**Who needs it and why**
- Public relief-goods and hospital supply stores, which buy by open tender.
- Their pallets stand in many places and differ in size. Staff wrap them by hand, bending and walking backwards.

**Product**
- A self-propelled, battery-driven stretch wrapper that drives round a standing pallet and lays film on it.

**What it must do**
- Wrap from 120 mm above the floor, so that film grips the pallet, up to 1.8 m.
- Take loads on 800 x 600 to 1200 x 1000 mm pallets, from 120 kg, without shifting them.
- Use the stores' contract film: 500 mm wide, 76 mm core, rolls to 250 mm diameter and 20 kg, stretched by 250 per cent.
- Film pull adjustable from 30 to 120 N.
- Travel at up to 65 m/min on a fenced floor.
- 24 V on board, 750 W rated. One charge lasts 8 hours at a third of rated power; recharge overnight from 230 V.

**Fit**
- Parks under the lowest rack beam: at most 2.2 m long, 1.5 m wide, 1.2 m high.
- At most 400 kg without film, for a van's 500 kg tail lift with its operator.
- Liftable by truck forks of 100 x 40 mm.
- Batteries of a common trade size, so that stores can tender for them.

**Safety and surroundings**
- Dry, level indoor concrete; people walk about.
- On an open floor it stops before anything rigid reaches a person in its way.
- Finger gaps to ISO 13854, reach to film nips to ISO 13857.

**Cost and volume**
- 200 a year.
- Tender price below 9,500 euros, so about 5,500 euros to make.

**Our shop**
- A general machinery builder: machining, sheet metal, welding, painting, plastics forming and assembly. Suppliers offer castings, mouldings, forgings, extrusions, rubber, gears, electronics and drives.

**Design reasoning**

**1. Reaching 1.8 m from a cart that parks under 1.2 m**

A fixed mast would have to stand about as high as the wrap, and so can't park under the beam. A folding mast needs a locked joint in its guides. I use one swinging arm, 1,050 mm long, on a shoulder 830 mm above the floor. It swings from 25 degrees below level to 72 above.

- Film's lower edge: 830 − 1,050 sin 25° − 305 + 18 = 99 mm.
- Film's upper edge: 830 + 1,050 sin 72° − 305 + 518 = 2,042 mm.
- With the arm down, the highest point is its nose, at 900 mm.

The arm is a welded box of 3 mm S235, 70 x 140. Its floor starts 300 mm from the shoulder, because the lift drive enters from below. The weakest section lies just before that: about 510 N m on 16,600 mm³ gives 31 MPa in bending. The roll hangs 269 mm beside the arm, which adds 196 N x 0.269 m = 53 N m of twist. The open part bears that worst, so its stress from the twist has to be worked out, then tested.

**2. Lifting and holding the carriage**

I estimate 42 kg for the carriage, 20 for the roll and 18 for the arm: about 730 N m at the shoulder with the arm level. A gear motor on the shoulder would need a large reducer and a brake. A bought 6 kN screw actuator, pushing 180 mm from the shoulder, locks itself and holds without power.

| Arm | Lever | Actuator gives | Load needs |
|---|---|---|---|
| −25° | 120 mm | 720 N m | 660 N m |
| level | 173 mm | 1,035 N m | 730 N m |
| +72° | 122 mm | 730 N m | 225 N m |

The lowest position has only 9 per cent in hand, before friction and on estimated masses. Both must be settled before release; if they use it up, the actuator must be stronger. The travel uses 273 of the actuator's 275 mm.

**3. Keeping the film upright**

A second actuator at the wrist would need its own drive and sensor. A rod inside the arm makes a parallelogram instead, and the cost aim decides for it. Its cranks are 48 mm long and stand square to the arm at mid-swing, so both ends lose equally: the lever falls to 32 mm. The carriage's 100 N m (62 kg, about 165 mm ahead of the pin) then puts 3.1 kN into the rod, which has M12 rod ends.

**4. Finding the way round any load**

A scanner and a motor-driven steering would follow the load without touching it, but the price rules them out. A 300 mm feeler wheel, fixed to the steered fork, rolls along the load. A spring turns the fork toward the load with 35 N m, which presses a flat face with 35 / 0.405 = 86 N. A 120 kg load resists with about 350 N at a friction of 0.3.

With straight steering, the load's face runs 930 mm right of the centreline and 516 mm clear of the carriage. Small loads need this reach, as the raised carriage comes closest at their corners. The kingpin turns in two taper roller bearings. An angle sensor above it and the travel motor's encoder let the controller count laps and notice a lost load.

**5. Stopping before something rigid arrives**

A foam edge deep enough for the stop would be bulky. A 1 mm spring steel band, clamped to two hinged shoes, leaves free space behind it: 150 mm with straight steering. Each shoe opens a safety switch at 4 degrees. The controller limits the speed to suit; I estimate 42 m/min with the arm low, and 26 with it raised and 150 N in the film. A pressure-sensitive sole is to protect feet under the carriage: it trips at 50 N and gives 15 mm more, which is 0.75 s at the 20 mm/s set for the last 150 mm of lowering. The actuator's stop within that is to be tested.

**6. Stretching the film by 250 per cent**

Two motors could set any ratio, but need two drives. The contract film needs one ratio, so gears of 56 and 16 teeth couple the two rubber rollers: 56 / 16 = 3.5. The fast roller turns at motor speed, 5 turns a second, and delivers π x 70 mm x 5 = 66 m/min. That matches the cart. A sprung dancer lever measures the film's pull and sets the motor. The door's return leaves only a 6 mm slot before the nips.

**7. Driving with the weight on one side**

Rolling takes about 360 kg x 9.81 x 0.02 = 71 N, and the film up to 150 N. The bought transaxle gives 32 N m / 0.1125 m = 284 N. Its differential lets the rear wheels follow the curve.

The arm stands on the right and the film pulls that way, so steel ballast stands on the left: a 15 kg block, two bars of 7.7 kg and eleven plates. Wider-set wheels would save this mass, but take up floor beside the load. Three box sections, 114 x 44 inside, are the frame's cross members, and the outer two are the fork pockets. With the arm down and a full roll, the steered wheels carry about 770 N. This puts the centre of gravity 770 x 0.52 / (361 x 9.81) = 0.11 m ahead of the rear axle; with the roll off it is (770 x 0.52 + 196 x 0.67) / (341 x 9.81) = 0.16 m. The middle section lies 0.09 to 0.21 m ahead of the axle, so a fork in it would stand right under that point, and the machine could tip. Welded plates therefore close its ends, and the rear pocket lies behind the drive wheels' tops, 0.15 m behind the axle. Between the front and the middle section lie two 12 V, 100 Ah batteries of BCI group 27.

**8. Making 200 a year**

- Frame, arm and carriage: laser-cut, folded and sawn S235, welded. This needs jigs, no dies. The carriage's 8 mm bottom plate is S355.
- Shoulder and wrist seats: bored after welding, so that weld shrinkage doesn't shift them.
- Shafts and journals: turned.
- Idlers and roller cores: aluminium tube, bored at the ends.
- Gears: hobbed PA6.
- Shell, fender and lid: vacuum-formed ABS. Injection tools don't pay at this volume. The walls must taper to leave the mould.
- Bought: transaxle, actuator, film motor, wheels, bearings, batteries, charger, drives, safety relay, sensors and screen.

**9. Cables that cross moving joints**

The carriage cable climbs the pedestal, passes the shoulder, runs inside the arm and hangs in a loop to a plug on the carriage. The tiller's cable passes near the kingpin and loops beside the gas spring. Most cable holes in steel have rubber bushes.

**10. Assembly and service**

1. Weld and bore the pedestal, weld it to the chassis, coat.
2. Fit bumper, transaxle, wheels, steering, ballast and feeler.
3. Fit the batteries, covering each terminal before the next, then the control plate.
4. Lower on the shell with its lid and screen.
5. Press in the shoulder bearings on their sleeve, add actuator and arm, then slide the shaft through.
6. Fit levelling rod, wrist and carriage, then rollers, door, top plate and gears.
7. Pin on the tiller.

The charger's inlet and the isolator are reached through the lid, once the tiller is lowered.

**11. Check against the brief**

- Wrap height: 1.8 m is met, with 2,042 mm. At the bottom, 99 mm leaves 21 mm for the narrowing of the stretched film, to be tested; if it narrows more, the carriage must hang lower.
- Pallet sizes: to be tested. I estimate at least 75 mm between the raised carriage and a small load's corner.
- Light loads stay put: to be tested, 86 N from the feeler and up to 120 N from the film, against about 350.
- Film roll: fits in place; a full one clears the nearest roller by 47 mm. When it is lowered in, it passes the gear hood with only about 3 mm to spare, so the spindle must stand farther out.
- Stretch: 250 per cent by gearing; slip and motor force to be tested.
- Film pull: designed for 20 to 150 N, to be tested.
- Speed: met, as the drive wheels turn 550° a second: 550 / 360 x π x 0.225 m x 60 = 65 m/min, fenced floor only.
- Stop on an open floor: to be tested in front of the band, missed beside it. The feeler, the carriage's outer 38 mm and about 30 mm of the shell on the left lie outside the band; the feeler only yields on its spring. The band must reach past shell and carriage on both sides, and the feeler needs a bumper of its own, ahead of its wheel and arm, that stops the drives. Its depth has to be worked out from the stopping distance, and it adds cost and weight to the steered fork. On the load's side it must fall back, or the load trips it whenever the wheel runs in at a slant; whether a leg beside the load still meets it first is to be tested. A slick floor needs a lower speed.
- Power: met, 400 + 150 + 200 = 750 W at 24 V.
- Eight hours: to be tested; 2,400 Wh stored against 2,000 used. Worn to 80 per cent, the batteries store only 1,920, so a larger size or earlier replacement must be settled.
- Overnight charge: 100 Ah / 12 A = 8.3 h plus the final stage, to be tested.
- Parked size: to be checked once the bumpers are sized; as drawn 1.88 x 1.22 x 0.90 m with the arm down and the steering at its right stop, where the spring holds it; at most 2.15 m long and 1.36 m wide at other steering angles. The wider band and the feeler's bumper will add to this; at the right stop 0.28 m of width is left for both.
- Mass: the drawn parts add up to about 344 kg, or 341 without the film, and the changed bumpers come on top, with 59 kg left for them below 400; to be weighed.
- Forks: they fit the pockets, which lie 0.45 m ahead of the rear axle and 0.15 m behind it. With the arm down the centre of gravity lies between them, at least 0.26 m from either, with or without a roll. Lifting is to be tested, and the arm's safest position with it. Skirt, shell and fender leave the rear pocket free.
- Battery size: met, BCI group 27.
- Finger gaps: at least 25 mm at the wrist, 6 mm at the film slot; the other joints are to be checked on the first machine. Reach to the nips, through the slot and the film's exit, has yet to be worked out to ISO 13857; where it falls short, the door needs more guarding.
- Price: not costed; parts and hours must be added up against 5,500 euros before release. The passive steering, the levelling rod and the single stretch motor serve it.

To the buyer: the model that follows doesn't yet contain the changes to the bumpers and to the film roll's spindle. The bumpers hold up its release, as someone could be struck.

design.py (build123d, millimetres) builds the pieces and their assembly, and ends with product, the parts list, where each made piece names the folder of its shop programs. Its other words: bodies: what moves as one, the first standing still; joins: how the copies of a body hold; joints: a tree, each at 0 in the pose drawn; stops: copies that meet at the end of a range; loops: pins that close a linkage; couples: gears, screws, belts and cables; rolls: how it runs on the floor; springs: their two ends; cables: drawn only; order: each copy with the way it comes from, and how far; show: about six seconds of the product at work; along: threaded on before the wire is fixed; carries: the load of its use; yearly: how many are made in a year; spec: the ratings, loads, sizes and flows of such a product; drives: what moves each axis; tools: tool points with their payload; tolerances: datums, sizes and fits that matter, by piece. Part 1 of 5:

FILE: design.py
"""Self-propelled pallet stretch wrapper with a swinging lift arm. x runs to the rear, y toward the load; the origin lies under the rear axle."""
from functools import cache
from math import acos, atan2, ceil, cos, degrees, dist, hypot, pi, radians, sin, sqrt, tan

from build123d import *


def polar(r, angle, about=(0, 0)):
    return (about[0] + r * cos(radians(angle)), about[1] + r * sin(radians(angle)))


X, Y, Z = Vector(1, 0, 0), Vector(0, 1, 0), Vector(0, 0, 1)
SIDES = (-1, 1)  # left, right
PITCH = {3: 0.5, 4: 0.7, 5: 0.8, 6: 1, 8: 1.25, 10: 1.5, 12: 1.75}  # ISO coarse threads
CLEAR = {3: 3.4, 4: 4.5, 5: 5.5, 6: 6.6, 8: 9, 10: 11, 12: 13.5}  # ISO 273 clearance holes
SINK = 11.2  # for the head of ISO 10642 M5
TIGHT = 0.02  # a bearing's housing is so much smaller than its ring: the middle of N7
CLIP_EAR, CLIP_LIFT = 12, 1.5  # a P-clip's screw stands so far beside its cable, and the cable so far off the plate
BREAK = 0.4  # of the cut edges that a hand meets; it is drawn where the edge is brushed by hand, and left out where it is milled or tumbled

# ---------------------------------------------------------------- chassis
HALF = 313  # half the width of the frame
FLOOR_Z, POCKET_Z, DECK_Z, DECK_T = 25, 185, 235, 20
DECK_TOP = DECK_Z + DECK_T
POCKET_W, POCKET_H, POCKET_WALL = 120, 50, 3  # for ISO 2328 forks up to 100 x 40
BAY_FRONT, BAY_REAR, TRAY_T = -395, -208, 5  # battery bay, 177 clear
BAY_X = (BAY_FRONT + BAY_REAR) / 2
BOX_FRONT, BOX_REAR, POCKET_REAR = -487, -122, BAY_REAR + POCKET_W
POCKET_X = [BAY_FRONT - POCKET_W / 2, BAY_REAR + POCKET_W / 2, -BAY_REAR - POCKET_W / 2]  # the outer two take the forks; the middle one lies under the centre of gravity, and is closed
CHEEK_T, CHEEK_IN, SIDE_PLATE_T = 6, 185, 2
SIDE_SCREWS = [(x, z) for x in (BAY_FRONT - 45, BAY_REAR + 45) for z in (55, 165)]
RAIL_Y, RAIL_T, RAIL_Z, RAIL_TOE = 157, 8, 135, 240
SKIRT_T, SKIRT_HALF, SKIRT_LOW, SKIRT_HIGH = 4, 305, 40, 146
FRONT_DECK = [(BAY_FRONT, -HALF, 1), (BAY_FRONT, HALF, 1), (BOX_FRONT, HALF, 1), (BOX_FRONT, 150, 20), (-592, 96, 20), (-640, -20, 20), (-640, -120, 20), (-585, -255, 20), (BOX_FRONT, -HALF)]
REAR_DECK = [(BAY_REAR, -HALF, 1), (60, -HALF, 20), (190, -215, 20), (240, -110, 20), (240, -20, 20), (150, 150, 20), (90, 178, 20), (BOX_REAR, 178, 10), (BOX_REAR, HALF, 1), (BAY_REAR, HALF, 1)]
DECK_CABLE_HOLE = (-530, -170)
WEIGHT = [(-615, -42, 8), (-615, -105, 40), (-606, -165, 40), (-582, -228, 40), (-520, -275, 20), (-488, -275, 6), (-503, -187, 4), (-547, -187, 16), (-547, -153, 16), (-513, -153, 4), (-528, -118, 10), (-528, -68, 6), (-566, -66, 10), (-592, -42, 6)]
WEIGHT_PLATES, WEIGHT_RODS, WEIGHT_ROD_L = 11, [(-572, -112), (-530, -218)], 260
# Plates, block and bars all lie on the left, against arm and film: they keep the left drive wheel's grip, and 770 N on the steered wheels under a full roll
BALLAST, BALLAST_Y, BALLAST_Z = (80, 160, 150), 142, 30  # a block behind the left front cheek
TRIM, TRIM_AT = (70, 140, 100), [(-452, -192, DECK_TOP), (BAY_REAR + 35, -230, BALLAST_Z + 10)]  # a bar on the front deck and one behind the bay
BATTERY = (173, 306, 216)  # BCI group 27, 100 Ah
BATTERY_Y, BATTERY_POSTS = 155, [(55, s * 115) for s in SIDES]  # plus and minus, along the rear side
CLAMP_T, PAD_T, CLAMP_SCREWS = 3, 12, [(BAY_X + a * 104, BATTERY_Y + b * 18) for a in SIDES for b in SIDES]  # a bar across each battery's middle, between its posts
BAY_COVER_Y, BAY_COVER_Z, BAY_COVER_NOTCH = 190, 272, (-275, 245)  # over the battery's end that the shell leaves bare; the notch passes the actuator's cable
BAY_COVER_SCREWS = [(BAY_X + s * 65, 240) for s in SIDES]

# ---------------------------------------------------------------- travel
REAR_D, REAR_W, REAR_RIM, REAR_Y, SPOKES = 225, 50, 172, 265, 5
AXLE_Z, AXLE_D, AXLE_SHOULDER, AXLE_END = REAR_D / 2, 20, 262, 303.5  # shaft ends 20 with a DIN 6885 key
AXLE_BOLTS = [(x, s * 215) for x in (-42, 42) for s in SIDES]
TRAVEL_MOTOR = (-86, AXLE_Z)  # x and z of its axis
RELEASE_AT, RELEASE_L, RELEASE_KNOB = (-115, 64), 220, 25  # y and z of the rod that frees the brake; its knob stands behind the skirt

# ---------------------------------------------------------------- steering, in its own frame: the kingpin is the z axis
KINGPIN_X, STEER_POSE, STEER_RIGHT, STEER_LEFT = -538, 38, 60, 22  # the left stop keeps the upright tiller off the arm
STEER = Pos(KINGPIN_X, 0, 0) * Rot(0, 0, -STEER_POSE)
FRONT_D, FRONT_W, FRONT_HUB, FRONT_HUB_Y, TRAIL, END_PLAY = 160, 40, 56, 37, 15, 0.8
WEB_Y, WEB_T, STEER_Z, STEER_T = 25, 10, 165, 10
STEER_TOP = STEER_Z + STEER_T
TAPER_D, TAPER_OD, TAPER_T = 30, 62, 17.25  # bearing 30206
TAPER_LOW, TAPER_HIGH, HOUSING_LOW, HOUSING_HIGH, HOUSING_D, SEAL_D = 247, 317, 236, 329, 76, 40
HOUSING_FLANGE, HOUSING_BOLTS = 118, [polar(49, 45 + 90 * k) for k in range(4)]
LEVER_Z, LEVER_T, LEVER_W, LEVER_R, LEVER_L, LEVER_SQUARE, LEVER_TURN = 340, 15, 36, 75, 105, 22, 30  # spring lever; 35 N m press the feeler on a flat face with 90 N
LEVER = STEER * Rot(0, 0, LEVER_TURN)
STOP_R, STOP_D, STOP_L, STOP_SPIGOT, STOP_SLEEVE, STOP_TOP = 100, 30, 40, 20, 60, 365  # the rubber takes the 27 J of a tiller that is let go
STOP_ANGLES = [LEVER_TURN + s * (lock + 90 - degrees(acos((LEVER_W + STOP_SLEEVE) / 2 / STOP_R))) for s, lock in zip(SIDES, (STEER_RIGHT, STEER_LEFT))]
SPRING_ANCHOR, SPRING_Z, SPRING_POST_D = (-436, -283), 398, 22
ANGLE_POSTS, ANGLE_POST_L, ANGLE_PLATE_T = [polar(72, a) for a in (135, 180)], 125, 3  # they hold the steering sensor 3 over a magnet in the kingpin's end screw
ANGLE_BOX = (40, 36, 14, 54, 3)  # the case of both angle sensors: length, width, height, pitch and size of the screws
PIN_D, PIN_HOLE = 12, 12.1  # clevis pins h11
TILLER_X, TILLER_Z, TILLER_D, TILLER_WALL, TILLER_FOLD = -186, 130, 28, 3, 75
TILLER_HUB, TILLER_HUB_L = 32, 47.4
TILLER_RISE, TILLER_R, TILLER_ARC, TILLER_TAIL = 290, 520, 56, 45
TILLER_KNEE = (TILLER_X, TILLER_RISE + TILLER_R * tan(radians(TILLER_ARC / 2)))
TILLER_END = polar(TILLER_KNEE[1] - TILLER_RISE + TILLER_TAIL, 90 - TILLER_ARC, TILLER_KNEE)
TILLER_PATH = [(TILLER_X, 0, TILLER_Z + TILLER_HUB / 2), (TILLER_KNEE[0], 0, TILLER_KNEE[1]), (TILLER_END[0], 0, TILLER_END[1])]
TILLER_BAR = polar((TILLER_D + 12) / 2, 180 + TILLER_FOLD, polar(36, 90 + TILLER_FOLD, (TILLER_X, TILLER_Z)))  # stop of the lowered tiller
TILLER_CABLE_Z, STEER_CABLE_X = 156, -62
TILLER_LOOP = (17, 105)  # y and z of the cable's loop beside the gas spring; it pays out as the tiller is lowered
TILLER_SENSOR_AT = (TILLER_X, TILLER_Z + 32)  # in the left web; it sees the tube until that is 20 degrees down
STRUT_FOOT, STRUT_CRANK, STRUT_PIN, STRUT_EYE, TILLER_LUG_T = (15, 112), polar(40, 275), 8, 10, 5  # the gas spring holds the tiller upright, and nears dead centre as it is lowered
HEAD_L, HEAD_W, HEAD_H, HEAD_WALL, HEAD_SLOPE, HEAD_PLATE_T = 165, 80, 45, 2, 20, 3
HEAD_MITRE = 90 - TILLER_ARC - HEAD_SLOPE
HEAD_PLATE = Pos(*TILLER_PATH[-1]) * Rot(0, TILLER_ARC, 0)
HEAD = Pos((HEAD_PLATE * Pos(0, 0, HEAD_PLATE_T)).position) * Rot(0, -HEAD_SLOPE, 0)
HEAD_BUTTONS, BELLY_AT = [(138, s * 18) for s in SIDES], (100, 0)  # forward, reverse, and the stop that the operator's body presses; their nuts go in at the open end
GRIP_D, GRIP_WALL, GRIP_L, GRIP_W, GRIP_R, GRIP_SLOPE = 20, 2, 245, 180, 40, 17
GRIP = Pos((HEAD * Pos(HEAD_L - 17, 0, -8)).position) * Rot(0, -GRIP_SLOPE, 0)
GRIP_PATH = [(0, -HEAD_W / 2, 0), (0, -GRIP_W / 2, 0), (-GRIP_L, -GRIP_W / 2, 0), (-GRIP_L, GRIP_W / 2, 0), (0, GRIP_W / 2, 0), (0, HEAD_W / 2, 0)]
FOOT = Pos(-140, 70, STEER_Z - STEER_T) * Rot(0, 0, 145)  # the feeler arm's foot
FOOT_L, FOOT_W, FOOT_BOLTS = 80, 76, [(15, -25), (65, -25), (40, 25)]
FEELER_AT, FEELER_D, FEELER_W, FEELER_Z = (-405, 780), 300, 60, 95  # its reach keeps the raised carriage 135 off the corners of a 1200 x 800 load, and 75 off 600 x 600
FEELER_TUBE, FEELER_WALL, FEELER_BEND, FEELER_ARM_Z, FEELER_BLOCK = 32, 3, 64, 190, 40
FEELER_ELBOW, FEELER_LEG, FEELER_TURN = 176, 400, 130  # the arm sweeps back from the band, as far as the frame's corner allows at full lock; length and direction of its last leg
FEELER_PATH = [tuple((FOOT * Pos(s, 0, -FEELER_TUBE / 2)).position) for s in (0, FEELER_ELBOW)] + [(*polar(-s, FEELER_TURN, FEELER_AT), FEELER_ARM_Z) for s in (FEELER_LEG, FEELER_BLOCK / 2)]
SPINDLE_LOW, SPINDLE_HIGH = FEELER_Z - 7, 340

# ---------------------------------------------------------------- bumper
# A push of 10 to 50 N on the band swings one shoe or both outward, and its switch opens at 4 degrees, after 20 of give at the nose and 40 on the load's side
BAND_T, BAND_H, BAND_Z, BAND_LEFT, BAND_RIGHT = 1, 80, 30, -299, 375
BAND_EDGE_R = 0.4  # the strip is sold with rounded edges
BAND_ARCS = [(143, 470, 52), (10, 225, 68), (110, None, 60)]  # straight, radius, angle; the last radius closes the loop
PIVOT_AHEAD, BUMPER_Y, BUMPER_Z, BUMPER_SWING = 25, 262, 70, 40  # the shoes' upright pivots, ahead of the cheeks
BUMPER_X = BOX_FRONT - PIVOT_AHEAD
SHOE_T, SHOE_H, SHOE_LEG, BAND_CLAMP_T = 6, 60, (-100, -28), 4
SHOE_SCREWS = [(BUMPER_X - 75, BUMPER_Z + s * 17) for s in SIDES]
GUIDE_W, GUIDE_T, GUIDE_SPAN, GUIDE_Z = 40, 20, (-76, 15), 50
BUMPER_PEG, BUMPER_ANCHOR, BUMPER_PEG_D, BUMPER_HOOK = (-45, -2), (-6, -66), 8, 13  # the return spring's pins, ahead and inward of the pivot
SWITCH_Z, SWITCH_DEEP, SWITCH_STUB, SWITCH_HUB_Z, SWITCH_GLAND = 101, 30, 8, 75, -85  # EN 50047 hinge switch
SWITCH_SCREWS, SWITCH_LIFT = [(-36, SWITCH_Z + s * 10) for s in SIDES], PIVOT_AHEAD - SWITCH_DEEP // 2

# ---------------------------------------------------------------- pedestal and arm; the arm's frame lies on the shoulder axis
SHOULDER_X, ARM_Y, SHOULDER_Z, ARM_L = -440, 235, 830, 1050
ARM_POSE, ARM_LOW, ARM_HIGH = -3.5, -25, 72
SHOULDER = Pos(SHOULDER_X, ARM_Y, SHOULDER_Z)
ARM = SHOULDER * Rot(0, -ARM_POSE, 0)
WRIST = Pos((ARM * Pos(ARM_L, 0, 0)).position)
POST_X, POST_Y, POST_WALL, POST_TOP, CAP_T, LAMP_Z, POST_CABLE_Z = 80, 60, 5, 750, 10, 710, 276
HEAD_CHEEK_T, HEAD_CHEEK_Y, HEAD_CHEEK_R, CAP_CABLE_X = 20, POST_Y / 2, 46, 21  # the cheeks are flush with cap and post, so that the arm's webs pass no ledge
SNAP_SINK, SNAP_SINK_D = 4, 78
GUARD_T, GUARD_W, GUARD_AHEAD, GUARD_Z = 1.5, 66, 74, (662, 742, 874)  # the strip before the arm's nose: its foot, step and top; the top is free, and yields to a finger
GUARD_SCREW_Z = 674
SHOULDER_D, SHOULDER_OD, SHOULDER_B, SNAP_D, SNAP_Z = 40, 68, 15, 74.6, (2.5, 4.2)  # bearing 6008 with an ISO 464 snap ring
SHOULDER_FACE, SHOULDER_PLAY, SHOULDER_SPIGOT = HEAD_CHEEK_Y - SNAP_SINK + SNAP_Z[1], 0.5, 46
SHAFT_D, SHAFT_PLAY, SLEEVE_L = 30, 0.03, 60  # the bearings are pressed on a sleeve before the arm goes on, and the greased shaft slides through it
SLEEVE_SEAT, SLEEVE_COLLAR, SLEEVE_COLLAR_L, SLEEVE_WAIST = SHOULDER_D + 0.01, 45, 3, 39  # the seat is the middle of k6; the levelling rod's nut and the cables pass the waist
BEAM_W, BEAM_H, BEAM_T, NOSE_R, NOSE_WRAP, TAPER_END = 70, 140, 3, 64, 60, 160
NOSE_Z = BEAM_H / 2 - NOSE_R
BEAM_TOP, BEAM_FLOOR, BEAM_SEAM_Y = (10, ARM_L - 70), (300, ARM_L - 100), 15  # two channels, welded along their flanges
FLOOR_RELIEF_L, FLOOR_RELIEF_H, FLOOR_RELIEF_R = 90, 30, 20  # the webs' lower edges run into the floor's start in a round relief
TIP_R, PIN_WAY, PLUG_SQUEEZE = 30, 13, 0.8  # over the whole swing the webs' tips stay 25 from the wrist plate, and the flanges from its lugs, to ISO 13854; plugs shut the ways of the rod's pins
BEAM_CABLE_X, BEAM_CABLE_Y = 795, -8
RING_T, SHOULDER_RING, WRIST_RING, WRIST_D, WRIST_BUSH = 10, 66, 52, 25, 28
SHOULDER_BOLTS, WRIST_BOLTS = [polar(26.5, 120 * k) for k in range(3)], [polar(19.5, 120 * k) for k in range(3)]
SHAFT_FLANGE_T = 8
COVER_Y, COVER_T, COVER_DEEP, COVER_TOP_END, COVER_LOW_END = -57, 2, 14, 995, 945
COVER_SCREWS = [(360, 0), (900, 0)]
INCLINOMETER_X, INCLINOMETER_HOLE_Z = 520, -40
LINK_R, LINK_ANGLE, LINK_D, ROD_END_L, ROD_END_IN = 48, 90 + (ARM_LOW + ARM_HIGH) / 2, 18, 54, 22  # levelling rod
LINK_PIN = polar(LINK_R, LINK_ANGLE)
CRANK_PIN, ACTUATOR_FOOT, ACTUATOR_IN, ACTUATOR_STROKE, EYE_W = (180, -30), (-174, 285), 455, 275, 30
CRANK_BOSS_D, LUG_T, WRIST_LUG_Y, WRIST_REACH, WRIST_PLATE_T = 55, 10, 30, 56, 8
WRIST_PLATE_BOLTS = [(y, z) for y in (-60, 60) for z in (-75, 75)]

# ---------------------------------------------------------------- film carriage; its frame lies on the wall's face and the bottom plate's top
CARRIAGE_DROP = 305
CARRIAGE = Pos(WRIST.position.X + WRIST_REACH + WRIST_PLATE_T, 0, WRIST.position.Z - CARRIAGE_DROP)
WALL_T, WALL_LEFT, WALL_RIGHT, WALL_RETURN, CLEAR_H, PLATE_T, BOTTOM_T = 4, 120, 400, 40, 540, 6, 8
CARRIAGE_GUSSET_L, CARRIAGE_GUSSET_H = 48, 260  # it holds the bottom plate square to the wall, behind the rollers and in line with the arm
TOP = CLEAR_H + PLATE_T
TOP_L, TOP_LEFT, HOOD_T, HOOD_TOP = 206, 96, 1.5, TOP + 71.5
LEDGE, LEDGE_L, LEDGE_PITCH, LEDGE_Y = 20, 80, 52, (164, 350)
LEDGE_SCREWS = [(WALL_T + LEDGE / 2, y + s * LEDGE_PITCH / 2) for y in LEDGE_Y for s in SIDES]
HOOD_POSTS = [(185, 130), (170, 335)]
PLUG_AT = (143, 365)
ROLL_AT, ROLL_D, ROLL_H, CORE_D, ROLL_Z = (98, -34), 115, 500, 76, 18  # 500 mm film on a 76 mm core; both its edges run on the rollers
ROLL_PIN_D, ROLL_PIN_H, ROLL_TUBE, ROLL_TUBE_BORE, ROLL_TUBE_SEAT = 25, 380, 50, 44, 45
ROLL_TOP, PLUG_BORE, PLUG_SPIGOT = ROLL_PIN_H - 5.5, ROLL_PIN_D + 0.4, ROLL_TUBE_SEAT + 0.09
MODULE, WHEEL_TEETH, PINION_TEETH, SHIFT, BACKLASH, GEAR_W, GEAR_Z, GEAR_BORE = 2.5, 56, 16, 0.3, 0.3, 30, 558, 16  # 250 per cent of stretch
GEAR_KEYWAY, SHAFT_TOP = (GEAR_Z + 1, GEAR_Z + 29), GEAR_Z + GEAR_W + 0.3  # the end washers seat on steel, clear of the nylon
GEAR_CENTRES = MODULE * (WHEEL_TEETH + PINION_TEETH) / 2
SLOW_AT, FAST_ANGLE, MOTOR_ANGLE = (76, 172), 55, 110
FAST_AT, MOTOR_AT = polar(GEAR_CENTRES, FAST_ANGLE, SLOW_AT), polar(GEAR_CENTRES, MOTOR_ANGLE, SLOW_AT)
ROLLER_D, ROLLER_TUBE, ROLLER_WALL, ROLLER_Z, ROLLER_L, JOURNAL_D, ROLLER_OD = 70, 60, 5, 10, 520, 20, 47
ROLLER_SEAT, ROLLER_PLUG, ROLLER_PRESS = 51, 20, 0.09  # the pressed journals hold 150 N m
CUP_D, CUP_FLANGE, CUP_T, CUP_BOLTS = 56, 80, 6, [polar(34, 120 * k + 90) for k in range(3)]  # housings of the 6204 bearings
MOTOR_BOLTS = [polar(26, 45 + 90 * k, MOTOR_AT) for k in range(4)]
# The film's way: from the roll round the first pinch roller, clockwise round the slow roller, the other way round the fast one, over the dancer, and out round the roller on the door's hinge.
# Only the roll is drawn, not the web
IDLER_D, IDLER_Z, IDLER_L, DOOR_T, DOOR_X, DOOR_LEFT, DOOR_RIGHT = 32, 9, 522, 3, 200, 190, 358
DOOR_HINGE, DOOR_OPEN, LATCH_AT, DOOR_SENSOR_AT = (181, 382), 90, (180, 152), (174, 224)
RETURN_Y, FILM_SLOT = 182.5, 6  # the door's return shuts the way to the nips but for the film's slot, to ISO 13857; the latch is outside it
DOOR_STOP = (DOOR_HINGE[0] + 28, DOOR_HINGE[1] + DOOR_X - DOOR_HINGE[0] + 4)
PINCH_ANGLES = (5, 10)  # the pinch rollers are set against the rubber in slots
DOOR_IDLERS = [polar((ROLLER_D + IDLER_D) / 2, a, about) for a, about in zip(PINCH_ANGLES, (SLOW_AT, FAST_AT))]
DANCER_AT, DANCER_R, DANCER_ANGLE, DANCER_SWING, DANCER_D, DANCER_T = (52, 376), 60, -80, 30, 12, 8
DANCER_ROLLER = polar(DANCER_R, DANCER_ANGLE, DANCER_AT)
CAM_Z, CAM_T, CAM_R, CAM_W, CAM_ANGLE, DANCER_ANCHOR, PEG_D = TOP + 9, 10, 42, 20, -30, (88, 273), 10  # its spring balances 20 to 150 N in the film
CAM_PIN_ANGLE = DANCER_ANGLE + 90 - CAM_ANGLE
CAM_STOPS = [polar(s * (CAM_W + 8) / 2, a + 90, polar(38, a, DANCER_AT)) for s, a in ((-1, CAM_ANGLE), (1, CAM_ANGLE + DANCER_SWING))]
SENSOR_BRACKET_Y, SENSOR_BRACKET_T, TERMINALS_AT, TOP_CABLE_HOLE, MOTOR_CABLE_HOLE = 335, 3, (185, 178), (16, 112), (26, 296)
LEAD_CLIP_D, LEAD_CLIP_X, LEAD_CLIP_Y = 11, (112, 165), 294  # two clips hold the leads of motor and dancer sensor on the top plate, clear of the gears
PHOTOCELL, PHOTOCELL_SCREWS = Pos(115, 375, CLEAR_H) * Rot(0, 0, 130), [(-18, s * 12.5) for s in SIDES]  # it looks ahead and toward the load
EYE_CABLE_HOLE, MAT_CABLE_HOLE = tuple((PHOTOCELL * Pos(-45, 0)).position)[:2], (28, 136)
BOTTOM = [(-6, -112, 25), (190, -112, 25), (196, 180, 40), (222, 340, 40), (222, 414, 8), (-6, 402, 6)]
MAT_T = 25

# ---------------------------------------------------------------- electrics, on one plate under the shell
PANEL_T, PANEL_Z, PANEL_X, PANEL_Y = 4, DECK_TOP + 20, (-190, 185), (-250, 140)
PANEL_TOP = PANEL_Z + PANEL_T
PANEL_POSTS = [(-178, -238), (-178, 128), (150, -200), (120, 128)]
PANEL_CABLE_HOLE, CABLE_CLIPS = (20, -62), [(-84, 133), (-140, 133)]
BOARD, BOARD_AT, BOARD_LIFT = (100, 150, 1.6), (0, -165), 8
BOARD_HOLES = [(a * 45, b * 70) for a in SIDES for b in SIDES]
SOCKETS = {"supply": (-42, 54), "safety": (-42, 30), "lamp": (-42, 8), "beeper": (-42, -8), "steering": (-42, -28), "screen": (-42, -50),
           "brake": (42, 52), "carriage": (42, 29), "angle": (42, 8), "lift drive": (42, -14), "travel drive": (42, -32), "film drive": (42, -50)}  # on the board
# Units on the plate: length, width, height, centres; each has an ear with a screw at both ends
UNITS = {"Charger": (190, 110, 70, [(-112, -125)]), "Motor drive": (88, 64, 48, [(104, -178), (104, -58), (104, 62)]), "Contactor": (48, 44, 72, [(-152, 35)]),
         "Fuse holder": (60, 26, 30, [(-108, 85)]), "Control fuse": (30, 16, 26, [(-40, 14)]), "Isolator": (52, 52, 62, [(-60, 85)]), "Safety relay": (82, 45, 95, [(-3, 70)]), "Beeper": (36, 36, 26, [(44, 90)]),
         "Terminal strip": (42, 34, 40, [(44, 22)]), "Film fuse": (30, 16, 26, [(162, -50)]), "Film contactor": (40, 36, 50, [(162, -125)]), "Precharge resistor": (30, 16, 16, [(-75, 10)])}

# ---------------------------------------------------------------- shell, lid and fender
# Level sections: z, front x, rear x, left y, right y, squareness, bow of the front and the rear
SKIN = [(130, -676, 274, -333, 199, 7, 0.22), (290, -666, 262, -325, 191, 7, 0.21), (380, -656, 246, -319, 185, 6.5, 0.19), (470, -634, 214, -311, 177, 5.5, 0.18),
        (560, -586, 160, -284, 166, 4.6, 0.14), (640, -516, 92, -218, 144, 3.8, 0.1), (700, -436, 4, -142, 114, 3.1, 0.06), (736, -362, -84, -62, 90, 2.6, 0.02),
        (750, -332, -122, -20, 64, 2.5, 0), (753, -316, -140, -4, 44, 2.5, 0)]
FENDER = [(170, -120, 132, 120, 329, 6, 0), (230, -116, 128, 124, 325, 6, 0), (275, -104, 116, 130, 312, 5, 0), (308, -80, 92, 146, 284, 4, 0), (322, -52, 64, 166, 252, 3, 0), (324, -38, 50, 178, 238, 3, 0)]
SHELL_WALL, LID_WALL, LID_GAP, FENDER_WALL = 3.5, 4, 2, 3
RIM_Z, RIM_FRONT_Z, ARCH_Z, ARCH_FRONT, ARCH_REAR, SILL_Z, SKIN_MIDDLE = 150, 190, 240, -520, 6 - BAY_REAR, 288, -67  # the arch ends behind the rear fork pocket
LEFT_RIM = [(-700, RIM_FRONT_Z), (ARCH_FRONT, RIM_FRONT_Z), (ARCH_FRONT, ARCH_Z), (ARCH_REAR, ARCH_Z), (ARCH_REAR, RIM_Z), (300, RIM_Z)]
RIGHT_RIM = [*LEFT_RIM[:2], (ARCH_FRONT, 255), (-464, SILL_Z), (70, SILL_Z), (142, ARCH_Z), (ARCH_REAR, ARCH_Z), (ARCH_REAR, RIM_Z), (300, RIM_Z)]  # cut back for the pedestal and the cables
FENDER_RIM, FENDER_Y, FENDER_NOTCH, FENDER_SCREWS = 185, 198, POCKET_REAR + 2, [(-14, 216), (26, 216)]
CONSOLE_SLOPE, CONSOLE_BLEND, CONSOLE_T = 43, 9, 3
CONSOLE = Plane((-228, -175, 613), X, (0, -sin(radians(CONSOLE_SLOPE)), cos(radians(CONSOLE_SLOPE))))  # the flat that carries the screen
CONSOLE_TOP = LID_GAP - 0.75
OVAL, OVAL_LAP = (205, 158), 12  # half axes of the lid's window
LID_EDGE = [(0, 218), (100, 210), (190, 156), (260, 80), (298, 0), (313, -80), (308, -150), (272, -204), (188, -236), (84, -246)]  # right half, on the console's plane
OPENING = [(0, 211), (92, 204), (178, 148), (240, 68), (276, -6), (290, -80), (286, -142), (256, -188), (180, -212), (84, -216)]
NOTCH_V, OPENING_V, LOCK_V = -226, -212, -192  # finger notch of the lid, sill of the opening, lock
SCREEN, SCREEN_CUT, SCREEN_V = (260, 180), (226, 146), -8
SCREEN_SCREWS = [(a * 121, SCREEN_V + b * 81) for a in SIDES for b in SIDES]
KEY_AT, STOP_AT, RESET_AT = (158, 45), (160, -50), (166, 0)  # beside the screen, on the operator's side; the first two are 22 mm devices to IEC 60947-5-1
HINGE_AT, HINGE_L, HINGE_LEAF, HINGE_SLOPE, HINGE_PAD_T, LID_OPEN = (-228, -7, 767), 60, 30, 21, 10, 80
HINGE_PITCH, LEAF_SCREW, LEAF_LOW, BACKING = 90, (17, 23), -4, (146, 14, 4)  # two hinges; their screws clamp the plastic on a tapped steel strip
HINGE_SCREWS = [(a * HINGE_PITCH / 2 + b * LEAF_SCREW[0], LEAF_SCREW[1]) for a in SIDES for b in SIDES]
LAND_L, LAND_R = 158, 3  # the flat for the hinges runs out at the lid's edge
LOCK_L, TONGUE_L = 19.4, 40
STAY_FOOT, STAY_BAR = (-213, 30, 340), 16  # the stay that holds the lid open
STAY_PIN = (STAY_FOOT[0] - CONSOLE.origin.X, 105, -18)
BRACKET_H, BRACKET_T, BRACKET_FOOT, BRACKET_LEAN, SPACER_L, FIX_HOLE = 50, 6, 45, 5.5, 8, 10  # the screws tighten on spacers, and the plastic floats between rubber washers
RUBBER_T, FENDER_RUBBER_T = (SPACER_L - SHELL_WALL) / 2, (SPACER_L - FENDER_WALL) / 2  # 3 thick when free
SHELL_FIXES = [((-468, -250), -Y), ((-170, -250), -Y), ((-20, -250), -Y), ((-600, SKIN_MIDDLE), -X), ((200, SKIN_MIDDLE), X), ((-90, 100), Y)]  # a point inside, and the way to the wall


# ================================================================ sketches and features that many pieces share
def place(point, way=Z, across=None):
    """A location whose z axis points that way."""
    return Plane(origin=tuple(point), x_dir=across, z_dir=way).location


def side(y):
    """The x-z plane at y; it faces left."""
    return Plane.XZ.offset(-y)


def corner_edges(corners, closed=True):
    """Lines through the corners; a fourth number is a corner's radius."""
    spots, edges = [Vector(c[:3]) for c in corners], []
    ends = []
    for k, (p, c) in enumerate(zip(spots, corners)):
        if len(c) < 4 or not c[3]:
            ends.append((p, None, p))
            continue
        a, b = (spots[k - 1] - p).normalized(), (spots[(k + 1) % len(spots)] - p).normalized()
        half = acos(a.dot(b)) / 2
        ends.append((p + a * (c[3] / tan(half)), p + (a + b).normalized() * (c[3] / sin(half) - c[3]), p + b * (c[3] / tan(half))))
    for k, (start, middle, end) in enumerate(ends):
        if middle is not None:
            edges.append(Edge.make_three_point_arc(start, middle, end))
        onward = ends[(k + 1) % len(ends)][0]
        if (closed or k < len(ends) - 1) and (onward - end).length > 1e-6:
            edges.append(Edge.make_line(end, onward))
    return edges


class Outline(BaseSketchObject):
    """A polygon of corners (x, y) or (x, y, radius)."""

    def __init__(self, *corners, mode=Mode.ADD):
        face = Face(Wire(corner_edges([(c[0], c[1], 0, *c[2:]) for c in corners])))
        super().__init__(face if face.normal_at().Z > 0 else -face, mode=mode)


class Strip(Outline):
    """The section of folded sheet, about its middle line; a corner's third number replaces the inside radius."""

    def __init__(self, line, thickness, radius=0, mode=Mode.ADD):
        spots, flanks = [Vector(p[:2]) for p in line], ([], [])
        for k, p in enumerate(spots):
            a = (p - spots[k - 1] if k else spots[1] - p).normalized()
            b = (spots[k + 1] - p).normalized() if k < len(spots) - 1 else a
            mitre, turn = Z.cross(a + b) / (1 + a.dot(b)), a.cross(b).Z
            for flank, hand in zip(flanks, SIDES):
                q, inside = p + mitre * (hand * thickness / 2), line[k][2] if len(line[k]) > 2 else radius
                flank.append((q.X, q.Y, 0 if abs(turn) < 1e-9 else inside + thickness * (turn * hand < 0)))
        super().__init__(*flanks[0], *flanks[1][::-1], mode=mode)


class Profile(Outline):
    """The half section of a turned piece: corners (diameter, z) or (diameter, z, chamfer)."""

    def __init__(self, *corners):
        spots, out = [Vector(c[0] / 2, c[1]) for c in corners], []
        for k, (p, c) in enumerate(zip(spots, corners)):
            near = [p + (q - p).normalized() * c[2] for q in (spots[k - 1], spots[(k + 1) % len(spots)])] if len(c) > 2 else [p]
            out += [(q.X, q.Y) for q in near]
        super().__init__(*out)


class Rings(BaseSketchObject):
    """Circles of one diameter at several spots; holes, unless told otherwise."""

    def __init__(self, spots, diameter, mode=Mode.SUBTRACT):
        super().__init__(Compound([Face(Wire.make_circle(diameter / 2, Plane((*p, 0)))) for p in spots]), mode=mode)


def holes(plane, spots, diameter, depth):
    """Holes that go from the plane against its normal."""
    with Locations(*[plane.location * Pos(*p) for p in spots]):
        Cylinder(diameter / 2, depth, align=(Align.CENTER, Align.CENTER, Align.MAX), mode=Mode.SUBTRACT)


def tapped(plane, thread, depth):
    """A blind tapped hole at the plane's origin, with its core hole three pitches deeper and the drill's point."""
    core, deep = round(thread - PITCH[thread] + 0.001, 1), depth + 3 * PITCH[thread]
    holes(plane, [(0, 0)], thread, depth)
    holes(plane, [(0, 0)], core, deep)
    with Locations(plane.offset(-deep)):
        Cone(0, core / 2, 0.3 * core, align=(Align.CENTER, Align.CENTER, Align.MAX), mode=Mode.SUBTRACT)


def block(x, y, z, mode=Mode.ADD):
    """A box between two values on each axis."""
    with Locations((min(x), min(y), min(z))):
        Box(abs(x[1] - x[0]), abs(y[1] - y[0]), abs(z[1] - z[0]), align=Align.MIN, mode=mode)


def rod(diameter, start, end, mode=Mode.ADD):
    """A cylinder between two points."""
    with Locations(place(start, Vector(end) - Vector(start))):
        Cylinder(diameter / 2, (Vector(end) - Vector(start)).length, align=(Align.CENTER, Align.CENTER, Align.MIN), mode=mode)


KEYS = {16: (5, 3, 2.3), 20: (6, 3.5, 2.8)}  # DIN 6885 by shaft: width, depth in the shaft, depth in the hub


def keyway(shaft, z0, z1):
    """A key's seat on the +x side of a shaft along z."""
    width, floor = KEYS[shaft][0], shaft / 2 - KEYS[shaft][1]
    block((floor, shaft / 2 + 1), (-width / 2, width / 2), (z0 + width / 2, z1 - width / 2), Mode.SUBTRACT)
    for z in (z0 + width / 2, z1 - width / 2):
        rod(width, (floor, 0, z), (shaft / 2 + 1, 0, z), Mode.SUBTRACT)


def hub_keyway(shaft, z0, z1):
    block((0, shaft / 2 + KEYS[shaft][2]), (-KEYS[shaft][0] / 2, KEYS[shaft][0] / 2), (z0, z1), Mode.SUBTRACT)


def turned(*corners):
    """A piece that is one revolved half section and nothing else."""
    with BuildPart() as piece:
        with BuildSketch(Plane.XZ):
            Profile(*corners)
        revolve(axis=Axis.Z)
    return piece.part


def sleeve(outside, bore, length):
    """A sawn length of round bar or tube, along z."""
    with BuildPart() as piece:
        with BuildSketch():
            Circle(outside / 2)
            if bore:
                Circle(bore / 2, mode=Mode.SUBTRACT)
        extrude(amount=length)
    return piece.part


def bent_tube(path, diameter, wall, radius):
    line = Wire(corner_edges([path[0], *[(*p, radius) for p in path[1:-1]], path[-1]], closed=False))
    with BuildPart() as tube:
        with BuildSketch(Plane(path[0], z_dir=Vector(path[1]) - Vector(path[0]))):
            Circle(diameter / 2)
            Circle(diameter / 2 - wall, mode=Mode.SUBTRACT)
        sweep(path=line)
    return tube.part


def even(rows, count):
    """Rows at even steps, on curves that pass through the given ones and never overshoot them."""
    steps = [hypot(b[0] - a[0], max(abs(v - u) for u, v in zip(a[1:5], b[1:5]))) for a, b in zip(rows, rows[1:])]
    rates = [[(v - u) / h for u, v in zip(a, b)] for a, b, h in zip(rows, rows[1:], steps)]
    slopes = [rates[0], *([2 * p * q / (p + q) if p * q > 0 else 0 for p, q in zip(a, b)] for a, b in zip(rates, rates[1:])), rates[-1]]
    out = []
    for i in range(count):
        s, k = i * sum(steps) / (count - 1), 0
        while k < len(steps) - 1 and s > steps[k]:
            s, k = s - steps[k], k + 1
        t, h = s / steps[k], steps[k]
        out.append([(1 + 2 * t) * (1 - t) ** 2 * a + t * (1 - t) ** 2 * h * p + t * t * (3 - 2 * t) * b + t * t * (t - 1) * h * q for a, b, p, q in zip(rows[k], rows[k + 1], slopes[k], slopes[k + 1])])
    return out


def level_section(row, count, flat):
    """Points round one level section; flat presses them back to the console's plane."""
    z, x0, x1, y0, y1, power, bow = row
    points = []
    for k in range(count):
        c, s = cos(2 * pi * k / count), sin(2 * pi * k / count)
        u, v = (w / (abs(c) ** power + abs(s) ** power) ** (1 / power) for w in (c, s))
        p = Vector((x0 + x1) / 2 + (x1 - x0) / 2 * u * (1 - bow * v * v), (y0 + y1) / 2 + (y1 - y0) / 2 * v, z)
        over = (p - CONSOLE.origin).dot(CONSOLE.z_dir) + CONSOLE_BLEND
        if flat and over > 0:
            p += Y * ((over ** 2 / (4 * CONSOLE_BLEND) if over < 2 * CONSOLE_BLEND else over - CONSOLE_BLEND) / sin(radians(CONSOLE_SLOPE)))
        points.append(p)
    return points


@cache
def dome(out=0.0, fender=False):
    """The body's skin, or the fender's, as one solid, moved outward by out."""
    levels, count = (14, 32) if fender else (34, 88)
    grid = [level_section(row, count, not fender) for row in even(FENDER if fender else SKIN, levels)]
    rings = []
    for i, ring in enumerate(grid):
        points = []
        for k, p in enumerate(ring):
            along = ring[(k + 1) % count] - ring[k - 1]
            up = grid[i + 1][k] - grid[i - 1][k] if 0 < i < levels - 1 else Z
            points.append(p + (along.cross(up).normalized() if i < levels - 1 else Z) * out)
        rings.append(Wire([Edge.make_spline(points, periodic=True, parameters=list(range(count + 1)))]))
    return Solid.make_loft(rings)


def on_skin(out, inside, way):
    """Where a line from inside comes through the skin, and the skin's normal there."""
    return max(dome(out).find_intersection_points(Axis(inside, way)), key=lambda hit: hit[0].dot(way))


@cache
def shell_fixes():
    """The six screws' places on the shell's outside, square to the brackets."""
    lean, frames = radians(BRACKET_LEAN), []
    for p, way in SHELL_FIXES:
        point, normal = on_skin(0, (*p, DECK_TOP + BRACKET_H + (SHELL_WALL + RUBBER_T) * sin(lean)), way)
        level = Vector(normal.X, normal.Y).normalized()
        frames.append(place(point, level * cos(lean) + Z * sin(lean), Z * cos(lean) - level * sin(lean)))
    return frames


@cache
def lock_seat():
    point, normal = on_skin(LID_GAP + LID_WALL, CONSOLE.from_local_coords((0, LOCK_V, -80)), CONSOLE.z_dir)
    return place(point, normal, X)


def hinge_leaf(on_lid):
    """The leaves' frame: the origin on the pins' line between the hinges, y along the leaves."""
    return Pos(*HINGE_AT) * (Rot(HINGE_SLOPE, 0, 0) * Rot(0, 0, 180) if on_lid else Rot(0, 0, 0))


@cache
def lid_skin(wall):
    """The lid's inner skin with the flat land for its hinges, moved outward by wall."""
    grown = 2 * wall * tan(radians(22.5))
    with BuildPart() as land:
        with BuildSketch(Plane(hinge_leaf(True)).offset(LEAF_LOW - LID_WALL + wall)):
            with Locations((0, HINGE_LEAF / 2 + 2)):
                RectangleRounded(LAND_L + grown, HINGE_LEAF + grown, 6 + grown / 2)
        extrude(amount=-20, taper=-45)
        fillet(land.faces().sort_by(Axis(hinge_leaf(True)))[-1].edges(), LAND_R + wall)
    return dome(LID_GAP + wall) + land.part


class Egg(BaseSketchObject):
    """The outline of the lid or of its opening, from its right half and the height of the arc that closes it."""

    def __init__(self, half, middle):
        arch = Edge.make_spline([Vector(-u, v) for u, v in half[:0:-1]] + [Vector(p) for p in half])
        face = Face(Wire([arch, Edge.make_three_point_arc(half[-1], (0, middle), (-half[-1][0], half[-1][1]))]))
        super().__init__(face if face.normal_at().Z > 0 else -face)


class Teeth(BaseSketchObject):
    """An involute spur gear of 20 degrees, with a tooth on +x."""

    def __init__(self, teeth, shift):
        pitch, pressure = MODULE * teeth / 2, radians(20)
        base, tip, root = pitch * cos(pressure), pitch + MODULE * (1 + shift), pitch - MODULE * (1.25 - shift)
        involute = lambda r: tan(acos(min(base / r, 1))) - acos(min(base / r, 1))
        half = lambda r: degrees((MODULE * (pi / 2 + 2 * shift * tan(pressure)) - BACKLASH) / (2 * pitch) + involute(pitch) - involute(r))
        radii = [max(base, root) + (tip - max(base, root)) * f for f in (0, 0.1, 0.3, 0.6, 1)]
        edges, step = [], 360 / teeth
        for k in range(teeth):
            rise, fall = ([Vector(polar(r, k * step + s * half(r))) for r in radii[::-s]] for s in SIDES)
            gap = [Vector(polar(root, a)) for a in (k * step + half(root), (k + 0.5) * step, (k + 1) * step - half(root))]
            edges += [Edge.make_spline(rise), Edge.make_three_point_arc(rise[-1], polar(tip, k * step), fall[0]), Edge.make_spline(fall), Edge.make_three_point_arc(*gap)]
            if root < base:
                edges += [Edge.make_line(fall[-1], gap[0]), Edge.make_line(gap[2], polar(base, (k + 1) * step - half(base)))]
        face = Face(Wire(edges))
        super().__init__(face if face.normal_at().Z > 0 else -face)


# ================================================================ chassis
def make_battery_tray():  # one half; two are welded along the floor
    wall, floor = (BAY_FRONT - BAY_REAR + TRAY_T) / 2, FLOOR_Z + TRAY_T / 2
    with BuildPart() as tray:
        with BuildSketch(Plane.XZ):
            Strip([(wall, DECK_Z), (wall, floor), (0, floor)], TRAY_T, TRAY_T)
        extrude(amount=HALF, both=True)
        holes(Plane.XY.offset(FLOOR_Z + TRAY_T), [(-30, BATTERY_Y)], 12, TRAY_T)  # drain
    return tray.part


def make_fork_pocket():
    with BuildPart() as pocket:
        with BuildSketch(Plane.XZ):
            RectangleRounded(POCKET_W, POCKET_H, 2 * POCKET_WALL)
            RectangleRounded(POCKET_W - 2 * POCKET_WALL, POCKET_H - 2 * POCKET_WALL, POCKET_WALL, mode=Mode.SUBTRACT)
        extrude(amount=HALF, both=True)
        chamfer(pocket.edges().filter_by(Plane.XZ), BREAK)
    return pocket.part


def make_pocket_cap():  # it keeps forks out of the middle pocket
    with BuildPart() as cap:
        with BuildSketch(Plane.XZ):
            RectangleRounded(POCKET_W - 2 * POCKET_WALL, POCKET_H - 2 * POCKET_WALL, POCKET_WALL)
        extrude(amount=POCKET_WALL / 2, both=True)
    return cap.part


def front_cheek(hand):
    front, outer = BOX_FRONT + CHEEK_T / 2, hand * (HALF - CHEEK_T / 2)
    with BuildPart() as cheek:
        with BuildSketch(Plane.XY.offset(FLOOR_Z)):
            Strip([(front, hand * CHEEK_IN), (front, outer), (BAY_FRONT, outer)], CHEEK_T, 8)
        extrude(amount=POCKET_Z - FLOOR_Z)
        if hand < 0:
            holes(side(-HALF), SIDE_SCREWS[:2], 6, CHEEK_T)
    return cheek.part


def make_front_cheek_left():
    return front_cheek(-1)


def make_front_cheek_right():
    return front_cheek(1)


def make_bay_wall():  # ties the front deck to the rear one against the actuator's thrust
    front, rear, eave = BAY_FRONT - POCKET_WALL, BAY_REAR + POCKET_WALL, POCKET_Z + POCKET_WALL
    with BuildPart() as wall:
        with BuildSketch(side(HALF + CHEEK_T)):
            Outline((front, FLOOR_Z, 4), (BOX_REAR, FLOOR_Z, 4), (BOX_REAR, eave, 4), (rear, eave, 4), (rear, DECK_TOP, 4), (front, DECK_TOP, 4))
            Rings(BAY_COVER_SCREWS, 6)
        extrude(amount=CHEEK_T)
    return wall.part


def make_rear_cheek():
    with BuildPart() as cheek:
        with BuildSketch(Plane.XZ):
            Outline((BAY_REAR, FLOOR_Z), (BOX_REAR, FLOOR_Z, 6), (BOX_REAR, POCKET_Z), (BAY_REAR, POCKET_Z))
            Rings(SIDE_SCREWS[2:], 6)
        extrude(amount=CHEEK_T / 2, both=True)
    return cheek.part


def make_side_plate():  # the chassis' seams under it are dressed flush
    with BuildPart() as plate:
        with BuildSketch(Plane.XZ):
            Outline((BOX_FRONT, FLOOR_Z, 4), (BOX_REAR, FLOOR_Z, 4), (BOX_REAR, POCKET_Z, 2), (BAY_REAR, POCKET_Z, 2), (BAY_REAR, DECK_Z, 2), (BAY_FRONT, DECK_Z, 2), (BAY_FRONT, POCKET_Z, 2), (BOX_FRONT, POCKET_Z, 2))
            Rings(SIDE_SCREWS, CLEAR[6])
        extrude(amount=SIDE_PLATE_T / 2, both=True)
    return plate.part


def make_front_deck():
    with BuildPart() as deck:
        with BuildSketch(Plane.XY.offset(DECK_Z)):
            Outline(*FRONT_DECK)
            Rings([(KINGPIN_X, 0)], HOUSING_D + 0.4)
            Rings([(KINGPIN_X + x, y) for x, y in HOUSING_BOLTS], 10)
            Rings([(x, s * y) for x, y in CLAMP_SCREWS[:2] for s in SIDES] + [(KINGPIN_X + x, y) for x, y in ANGLE_POSTS], 6)
            Rings([DECK_CABLE_HOLE], 22)
            Rings(WEIGHT_RODS, 12)
        extrude(amount=DECK_T)
    return deck.part


def make_counterweight_plate():
    with BuildPart() as plate:
        with BuildSketch():
            Outline(*WEIGHT)
            Rings(WEIGHT_RODS, CLEAR[12])
        extrude(amount=DECK_T)
    return plate.part


def make_counterweight_block():
    with BuildPart() as weight:
        Box(*BALLAST, align=(Align.MAX, Align.CENTER, Align.MIN))
    return weight.part


def make_counterweight_bar():
    with BuildPart() as weight:
        Box(*TRIM, align=(Align.CENTER, Align.CENTER, Align.MIN))
    return weight.part


def make_rear_deck():
    with BuildPart() as deck:
        with BuildSketch(Plane.XY.offset(DECK_Z)):
            Outline(*REAR_DECK)
            Outline((-175, -140, 25), (108, -140, 25), (108, 110, 25), (-88, 110, 25), (-120, 60, 25), (-175, 60, 25), mode=Mode.SUBTRACT)  # over the transaxle
            Outline((138, -175, 15), (188, -160, 15), (188, 20, 15), (138, 100, 15), mode=Mode.SUBTRACT)  # lightens the tail
            Rings([(x, s * y) for x, y in CLAMP_SCREWS[2:] for s in SIDES] + PANEL_POSTS, 6)
        extrude(amount=DECK_T)
    return deck.part


def make_axle_rail():
    with BuildPart() as rail:
        with BuildSketch(Plane.YZ):
            Strip([(RAIL_Y + RAIL_T / 2, DECK_Z), (RAIL_Y + RAIL_T / 2, RAIL_Z + RAIL_T / 2), (RAIL_TOE, RAIL_Z + RAIL_T / 2)], RAIL_T, 10)
        extrude(amount=-BOX_REAR, both=True)
        for s in SIDES:  # the notches take the middle and the rear pocket
            block((s * POCKET_REAR, s * BOX_REAR), (RAIL_Y, RAIL_Y + RAIL_T), (POCKET_Z, DECK_Z), Mode.SUBTRACT)
        holes(Plane.XY.offset(RAIL_Z + RAIL_T), [p for p in AXLE_BOLTS if p[1] > 0], 8, RAIL_T)
    return rail.part


def make_rear_skirt():
    half = [(SKIRT_HALF, SKIRT_LOW, 10), (SKIRT_HALF, SKIRT_HIGH, 10), (RAIL_Y + RAIL_T + 6, SKIRT_HIGH, 5), (RAIL_Y + RAIL_T + 6, POCKET_Z)]
    with BuildPart() as skirt:
        with BuildSketch(Plane.YZ.offset(-BOX_REAR)):
            Outline(*half, *[(-y, *rest) for y, *rest in half[::-1]])
            Rings([RELEASE_AT], 12)
        extrude(amount=SKIRT_T)
    return skirt.part


def make_battery_clamp():
    (front, inner), (rear, outer) = CLAMP_SCREWS[0], CLAMP_SCREWS[-1]
    with BuildPart() as clamp:
        with BuildSketch():
            with Locations((BAY_X, BATTERY_Y)):
                RectangleRounded(rear - front + 18, outer - inner + 20, 5)
            Rings(CLAMP_SCREWS, CLEAR[6])
        extrude(amount=CLAMP_T)
    return clamp.part


def make_bay_cover():
    leg, roof, front, rear = HALF + CHEEK_T + CLAMP_T / 2, BAY_COVER_Z + CLAMP_T / 2, BAY_FRONT + 2, BAY_REAR - 2
    with BuildPart() as cover:
        with BuildSketch(Plane.YZ.offset(front)):
            Strip([(BAY_COVER_Y, roof), (leg, roof), (leg, BAY_COVER_SCREWS[0][1] - 15)], CLAMP_T, CLAMP_T)
        extrude(amount=rear - front)
        with BuildSketch(Plane.XY.offset(BAY_COVER_Z)):
            Outline((BAY_COVER_NOTCH[0], BAY_COVER_Y), (*BAY_COVER_NOTCH, 10), (rear, BAY_COVER_NOTCH[1]), (rear, BAY_COVER_Y))
        extrude(amount=CLAMP_T, mode=Mode.SUBTRACT)
        holes(side(leg - CLAMP_T / 2), BAY_COVER_SCREWS, CLEAR[6], CLAMP_T)
    return cover.part

def make_battery_pad():  # drawn free; the clamp squeezes it by a quarter
    with BuildPart() as pad:
        with BuildSketch():
            RectangleRounded(140, 40, 5)
        extrude(amount=PAD_T)
    return pad.part


def make_shell_bracket():
    middle, lean = BRACKET_T / 2, radians(BRACKET_LEAN)
    heel = ((middle - BRACKET_H + middle * sin(lean)) / cos(lean), -middle)
    with BuildPart() as bracket:
        with BuildSketch(Plane.XZ):
            Strip([(12, -middle), heel, polar(BRACKET_FOOT, BRACKET_LEAN - 90, heel)], BRACKET_T, BRACKET_T)
        extrude(amount=15, both=True)
        holes(Plane.XY, [(0, 0)], 6, BRACKET_T)
    return bracket.part


def make_fender_bracket():
    foot, top, upright = DECK_TOP + BRACKET_T / 2, FENDER[-1][0] - FENDER_WALL - FENDER_RUBBER_T - BRACKET_T / 2, 244
    with BuildPart() as bracket:
        with BuildSketch(Plane.YZ.offset(FENDER_SCREWS[0][0] - 12)):
            Strip([(148, foot), (upright, foot), (upright, top), (FENDER_Y + 4, top)], BRACKET_T, BRACKET_T)
        extrude(amount=FENDER_SCREWS[1][0] - FENDER_SCREWS[0][0] + 24)
        holes(Plane.XY.offset(top + BRACKET_T / 2), FENDER_SCREWS, 6, BRACKET_T)
    return bracket.part


def make_control_plate():
    with BuildPart() as plate:
        with BuildSketch():
            Outline((PANEL_X[0], PANEL_Y[0], 8), (PANEL_X[1], PANEL_Y[0], 30), (PANEL_X[1], PANEL_Y[1], 30), (PANEL_X[0], PANEL_Y[1], 8))
            Rings(PANEL_POSTS, CLEAR[6])
            Rings([p for name in UNITS for p in unit_screws(name)] + [(x, y - CLIP_EAR) for x, y in CABLE_CLIPS], 4)
            Rings([(BOARD_AT[0] + x, BOARD_AT[1] + y) for x, y in BOARD_HOLES], 3)
            Rings([PANEL_CABLE_HOLE], 32)
        extrude(amount=PANEL_T)
    return plate.part


def unit_screws(name):
    length, _, _, centres = UNITS[name]
    return [(x, y + s * (length / 2 + 7)) for x, y in centres for s in SIDES]


def make_control_board():
    with BuildPart() as board:
        with BuildSketch():
            Rectangle(*BOARD[:2])
            Rings(BOARD_HOLES, 3.2)
        extrude(amount=BOARD[2])
    return board.part


# ================================================================ steering
def make_kingpin_housing():
    low, high, flange, seat = TAPER_LOW + TAPER_T, TAPER_HIGH - TAPER_T, DECK_TOP + 12, TAPER_OD - TIGHT
    with BuildPart() as housing:
        with BuildSketch(Plane.XZ):
            Profile((seat, HOUSING_LOW, 1), (HOUSING_D, HOUSING_LOW, 1), (HOUSING_D, DECK_TOP), (HOUSING_FLANGE, DECK_TOP, 1), (HOUSING_FLANGE, flange, 1), (HOUSING_D, flange),
                    (HOUSING_D, HOUSING_HIGH, 1), (seat, HOUSING_HIGH, 1), (seat, high), (55, high), (55, low), (seat, low))
        revolve(axis=Axis.Z)
        holes(Plane.XY.offset(flange), HOUSING_BOLTS, CLEAR[10], 12)
    return housing.part


def make_kingpin():
    top, thread, corners = LEVER_Z + LEVER_T - 0.5, HOUSING_HIGH - 1, 27  # M30 x 1.5 from there to the lever's square
    with BuildPart() as pin:
        with BuildSketch(Plane.XZ):
            Profile((0, STEER_Z + 1), (TAPER_D, STEER_Z + 1, 1), (TAPER_D, STEER_TOP), (SEAL_D, STEER_TOP, 0.5), (SEAL_D, TAPER_LOW, 1), (TAPER_D, TAPER_LOW), (TAPER_D, thread - 3), (TAPER_D - 2.4, thread - 3),
                    (TAPER_D - 2.4, thread), (TAPER_D, thread), (TAPER_D, LEVER_Z, 0.6), (corners, LEVER_Z), (corners, top, 0.5), (0, top))
        revolve(axis=Axis.Z)
        with BuildSketch(Plane.XY.offset(LEVER_Z)):
            Circle(TAPER_D)
            Rectangle(LEVER_SQUARE, LEVER_SQUARE, mode=Mode.SUBTRACT)
        extrude(amount=LEVER_T, mode=Mode.SUBTRACT)
        tapped(Plane.XY.offset(top), 8, 18)
    return pin.part


def make_seal_ring():
    length = HOUSING_HIGH - TAPER_HIGH
    return turned((TAPER_D + 0.1, 0, 0.5), (SEAL_D, 0, 1), (SEAL_D, length, 1), (TAPER_D + 0.1, length, 0.5))


def make_spring_lever():
    with BuildPart() as lever:
        with BuildSketch():
            Circle(26)
            Outline((0, -LEVER_W / 2), (LEVER_L, -LEVER_W / 2, 8), (LEVER_L, LEVER_W / 2, 8), (0, LEVER_W / 2))
            RectangleRounded(LEVER_SQUARE + 0.3, LEVER_SQUARE + 0.3, 1, mode=Mode.SUBTRACT)
        extrude(amount=LEVER_T)
    return lever.part


def make_steering_sensor_plate():
    (length, width, _, pitch, screws), ((x0, y0), (x1, y1)) = ANGLE_BOX, ANGLE_POSTS
    with BuildPart() as plate:
        with BuildSketch():
            Outline((width / 2, 15 + length / 2, 8), (x0 - 6, y0 + 15, 9), (x1 - 13, y1 - 8, 9), (-width / 2, -15 - length / 2, 8), (width / 2, -15 - length / 2, 8))
            Rings(ANGLE_POSTS, CLEAR[6])
            Rings([(0, s * pitch / 2) for s in SIDES], screws)
        extrude(amount=ANGLE_PLATE_T)
    return plate.part


NECK = 0.65  # of a spring's post, in its groove


def spring_post(diameter, hook):
    """A post with a groove for a spring's hook at that height."""
    wide, neck = round(diameter * 3 / 8), round(NECK * diameter)
    return turned((0, 0), (diameter, 0, 0.5), (diameter, hook - wide / 2), (neck, hook - wide / 2), (neck, hook + wide / 2), (diameter, hook + wide / 2), (diameter, hook + wide, 0.5), (0, hook + wide))


def make_spring_anchor():
    return spring_post(SPRING_POST_D, SPRING_Z - DECK_TOP)


def make_spring_peg():
    return spring_post(SPRING_POST_D, SPRING_Z - LEVER_Z - LEVER_T)


def make_stop_post():
    top = STOP_TOP - DECK_TOP
    return turned((0, 0), (STOP_D, 0, 1), (STOP_D, top - STOP_L), (STOP_SPIGOT, top - STOP_L), (STOP_SPIGOT, top, 1), (0, top))


def on_foot(x, y):
    return tuple((FOOT * Pos(x, y)).position)[:2]


def make_steering_plate():
    nose, edge = TILLER_X + TILLER_D / 2, WEB_Y + WEB_T + 8
    with BuildPart() as plate:
        with BuildSketch(Plane.XY.offset(STEER_Z)):
            Outline((nose, -edge, 5), (50, -edge, 20), (50, edge, 20), (-80, edge, 20), (*on_foot(0, -FOOT_W / 2), 8), (*on_foot(FOOT_L, -FOOT_W / 2), 8), (*on_foot(FOOT_L, FOOT_W / 2), 8), (nose, 44, 5))
            Rings([(0, 0)], TAPER_D + 0.4)
            Rings([on_foot(*p) for p in FOOT_BOLTS], CLEAR[10])
            Rings([(STEER_CABLE_X, 0)], 16)
        extrude(amount=STEER_T)
    return plate.part


def make_steering_web():
    nose = TILLER_X + TILLER_D / 2
    with BuildPart() as web:
        with BuildSketch(Plane.XZ):
            Outline((42, STEER_Z), (nose, STEER_Z), (nose, STEER_TOP + 1, 4), (TILLER_X - 12, STEER_TOP + 1, 12), (-241, 148, 12), (-241, 106, 12), (-60, 100, 30), (-8, 54, 15), (42, 54, 20))
            Rings([(TRAIL, FRONT_D / 2)], AXLE_D + 0.3)
            Rings([(TILLER_X, TILLER_Z)], PIN_HOLE)
            Rings([TILLER_BAR], 12.3)
            Rings([TILLER_SENSOR_AT], 12)  # M12 x 1; both webs are alike
            Rings([STRUT_FOOT], STRUT_PIN + 0.1)
        extrude(amount=WEB_T / 2, both=True)
    return web.part


def clip_grooves(diameter, *lows):
    """Corners of DIN 471 grooves, from their lower flanks."""
    bottom, width = {20: (19, 1.3), 25: (23.9, 1.3)}[round(diameter)]
    return [corner for z in lows for corner in ((diameter, z), (bottom, z), (bottom, z + width), (diameter, z + width))]


def make_front_axle():
    clip, d = FRONT_HUB_Y + FRONT_HUB + END_PLAY + 2, AXLE_D
    return turned((0, -clip - 4), (d, -clip - 4, 1), *clip_grooves(d, -clip - 1.3, clip), (d, clip + 4, 1), (0, clip + 4))


def make_tiller_stop():
    return sleeve(12, 0, 2 * (WEB_Y + WEB_T) - 4)


def make_tiller_hub():
    with BuildPart() as hub:
        Box(TILLER_HUB, TILLER_HUB_L, TILLER_HUB)
        holes(side(-TILLER_HUB_L / 2), [(0, 0)], 14, TILLER_HUB_L)
    return hub.part
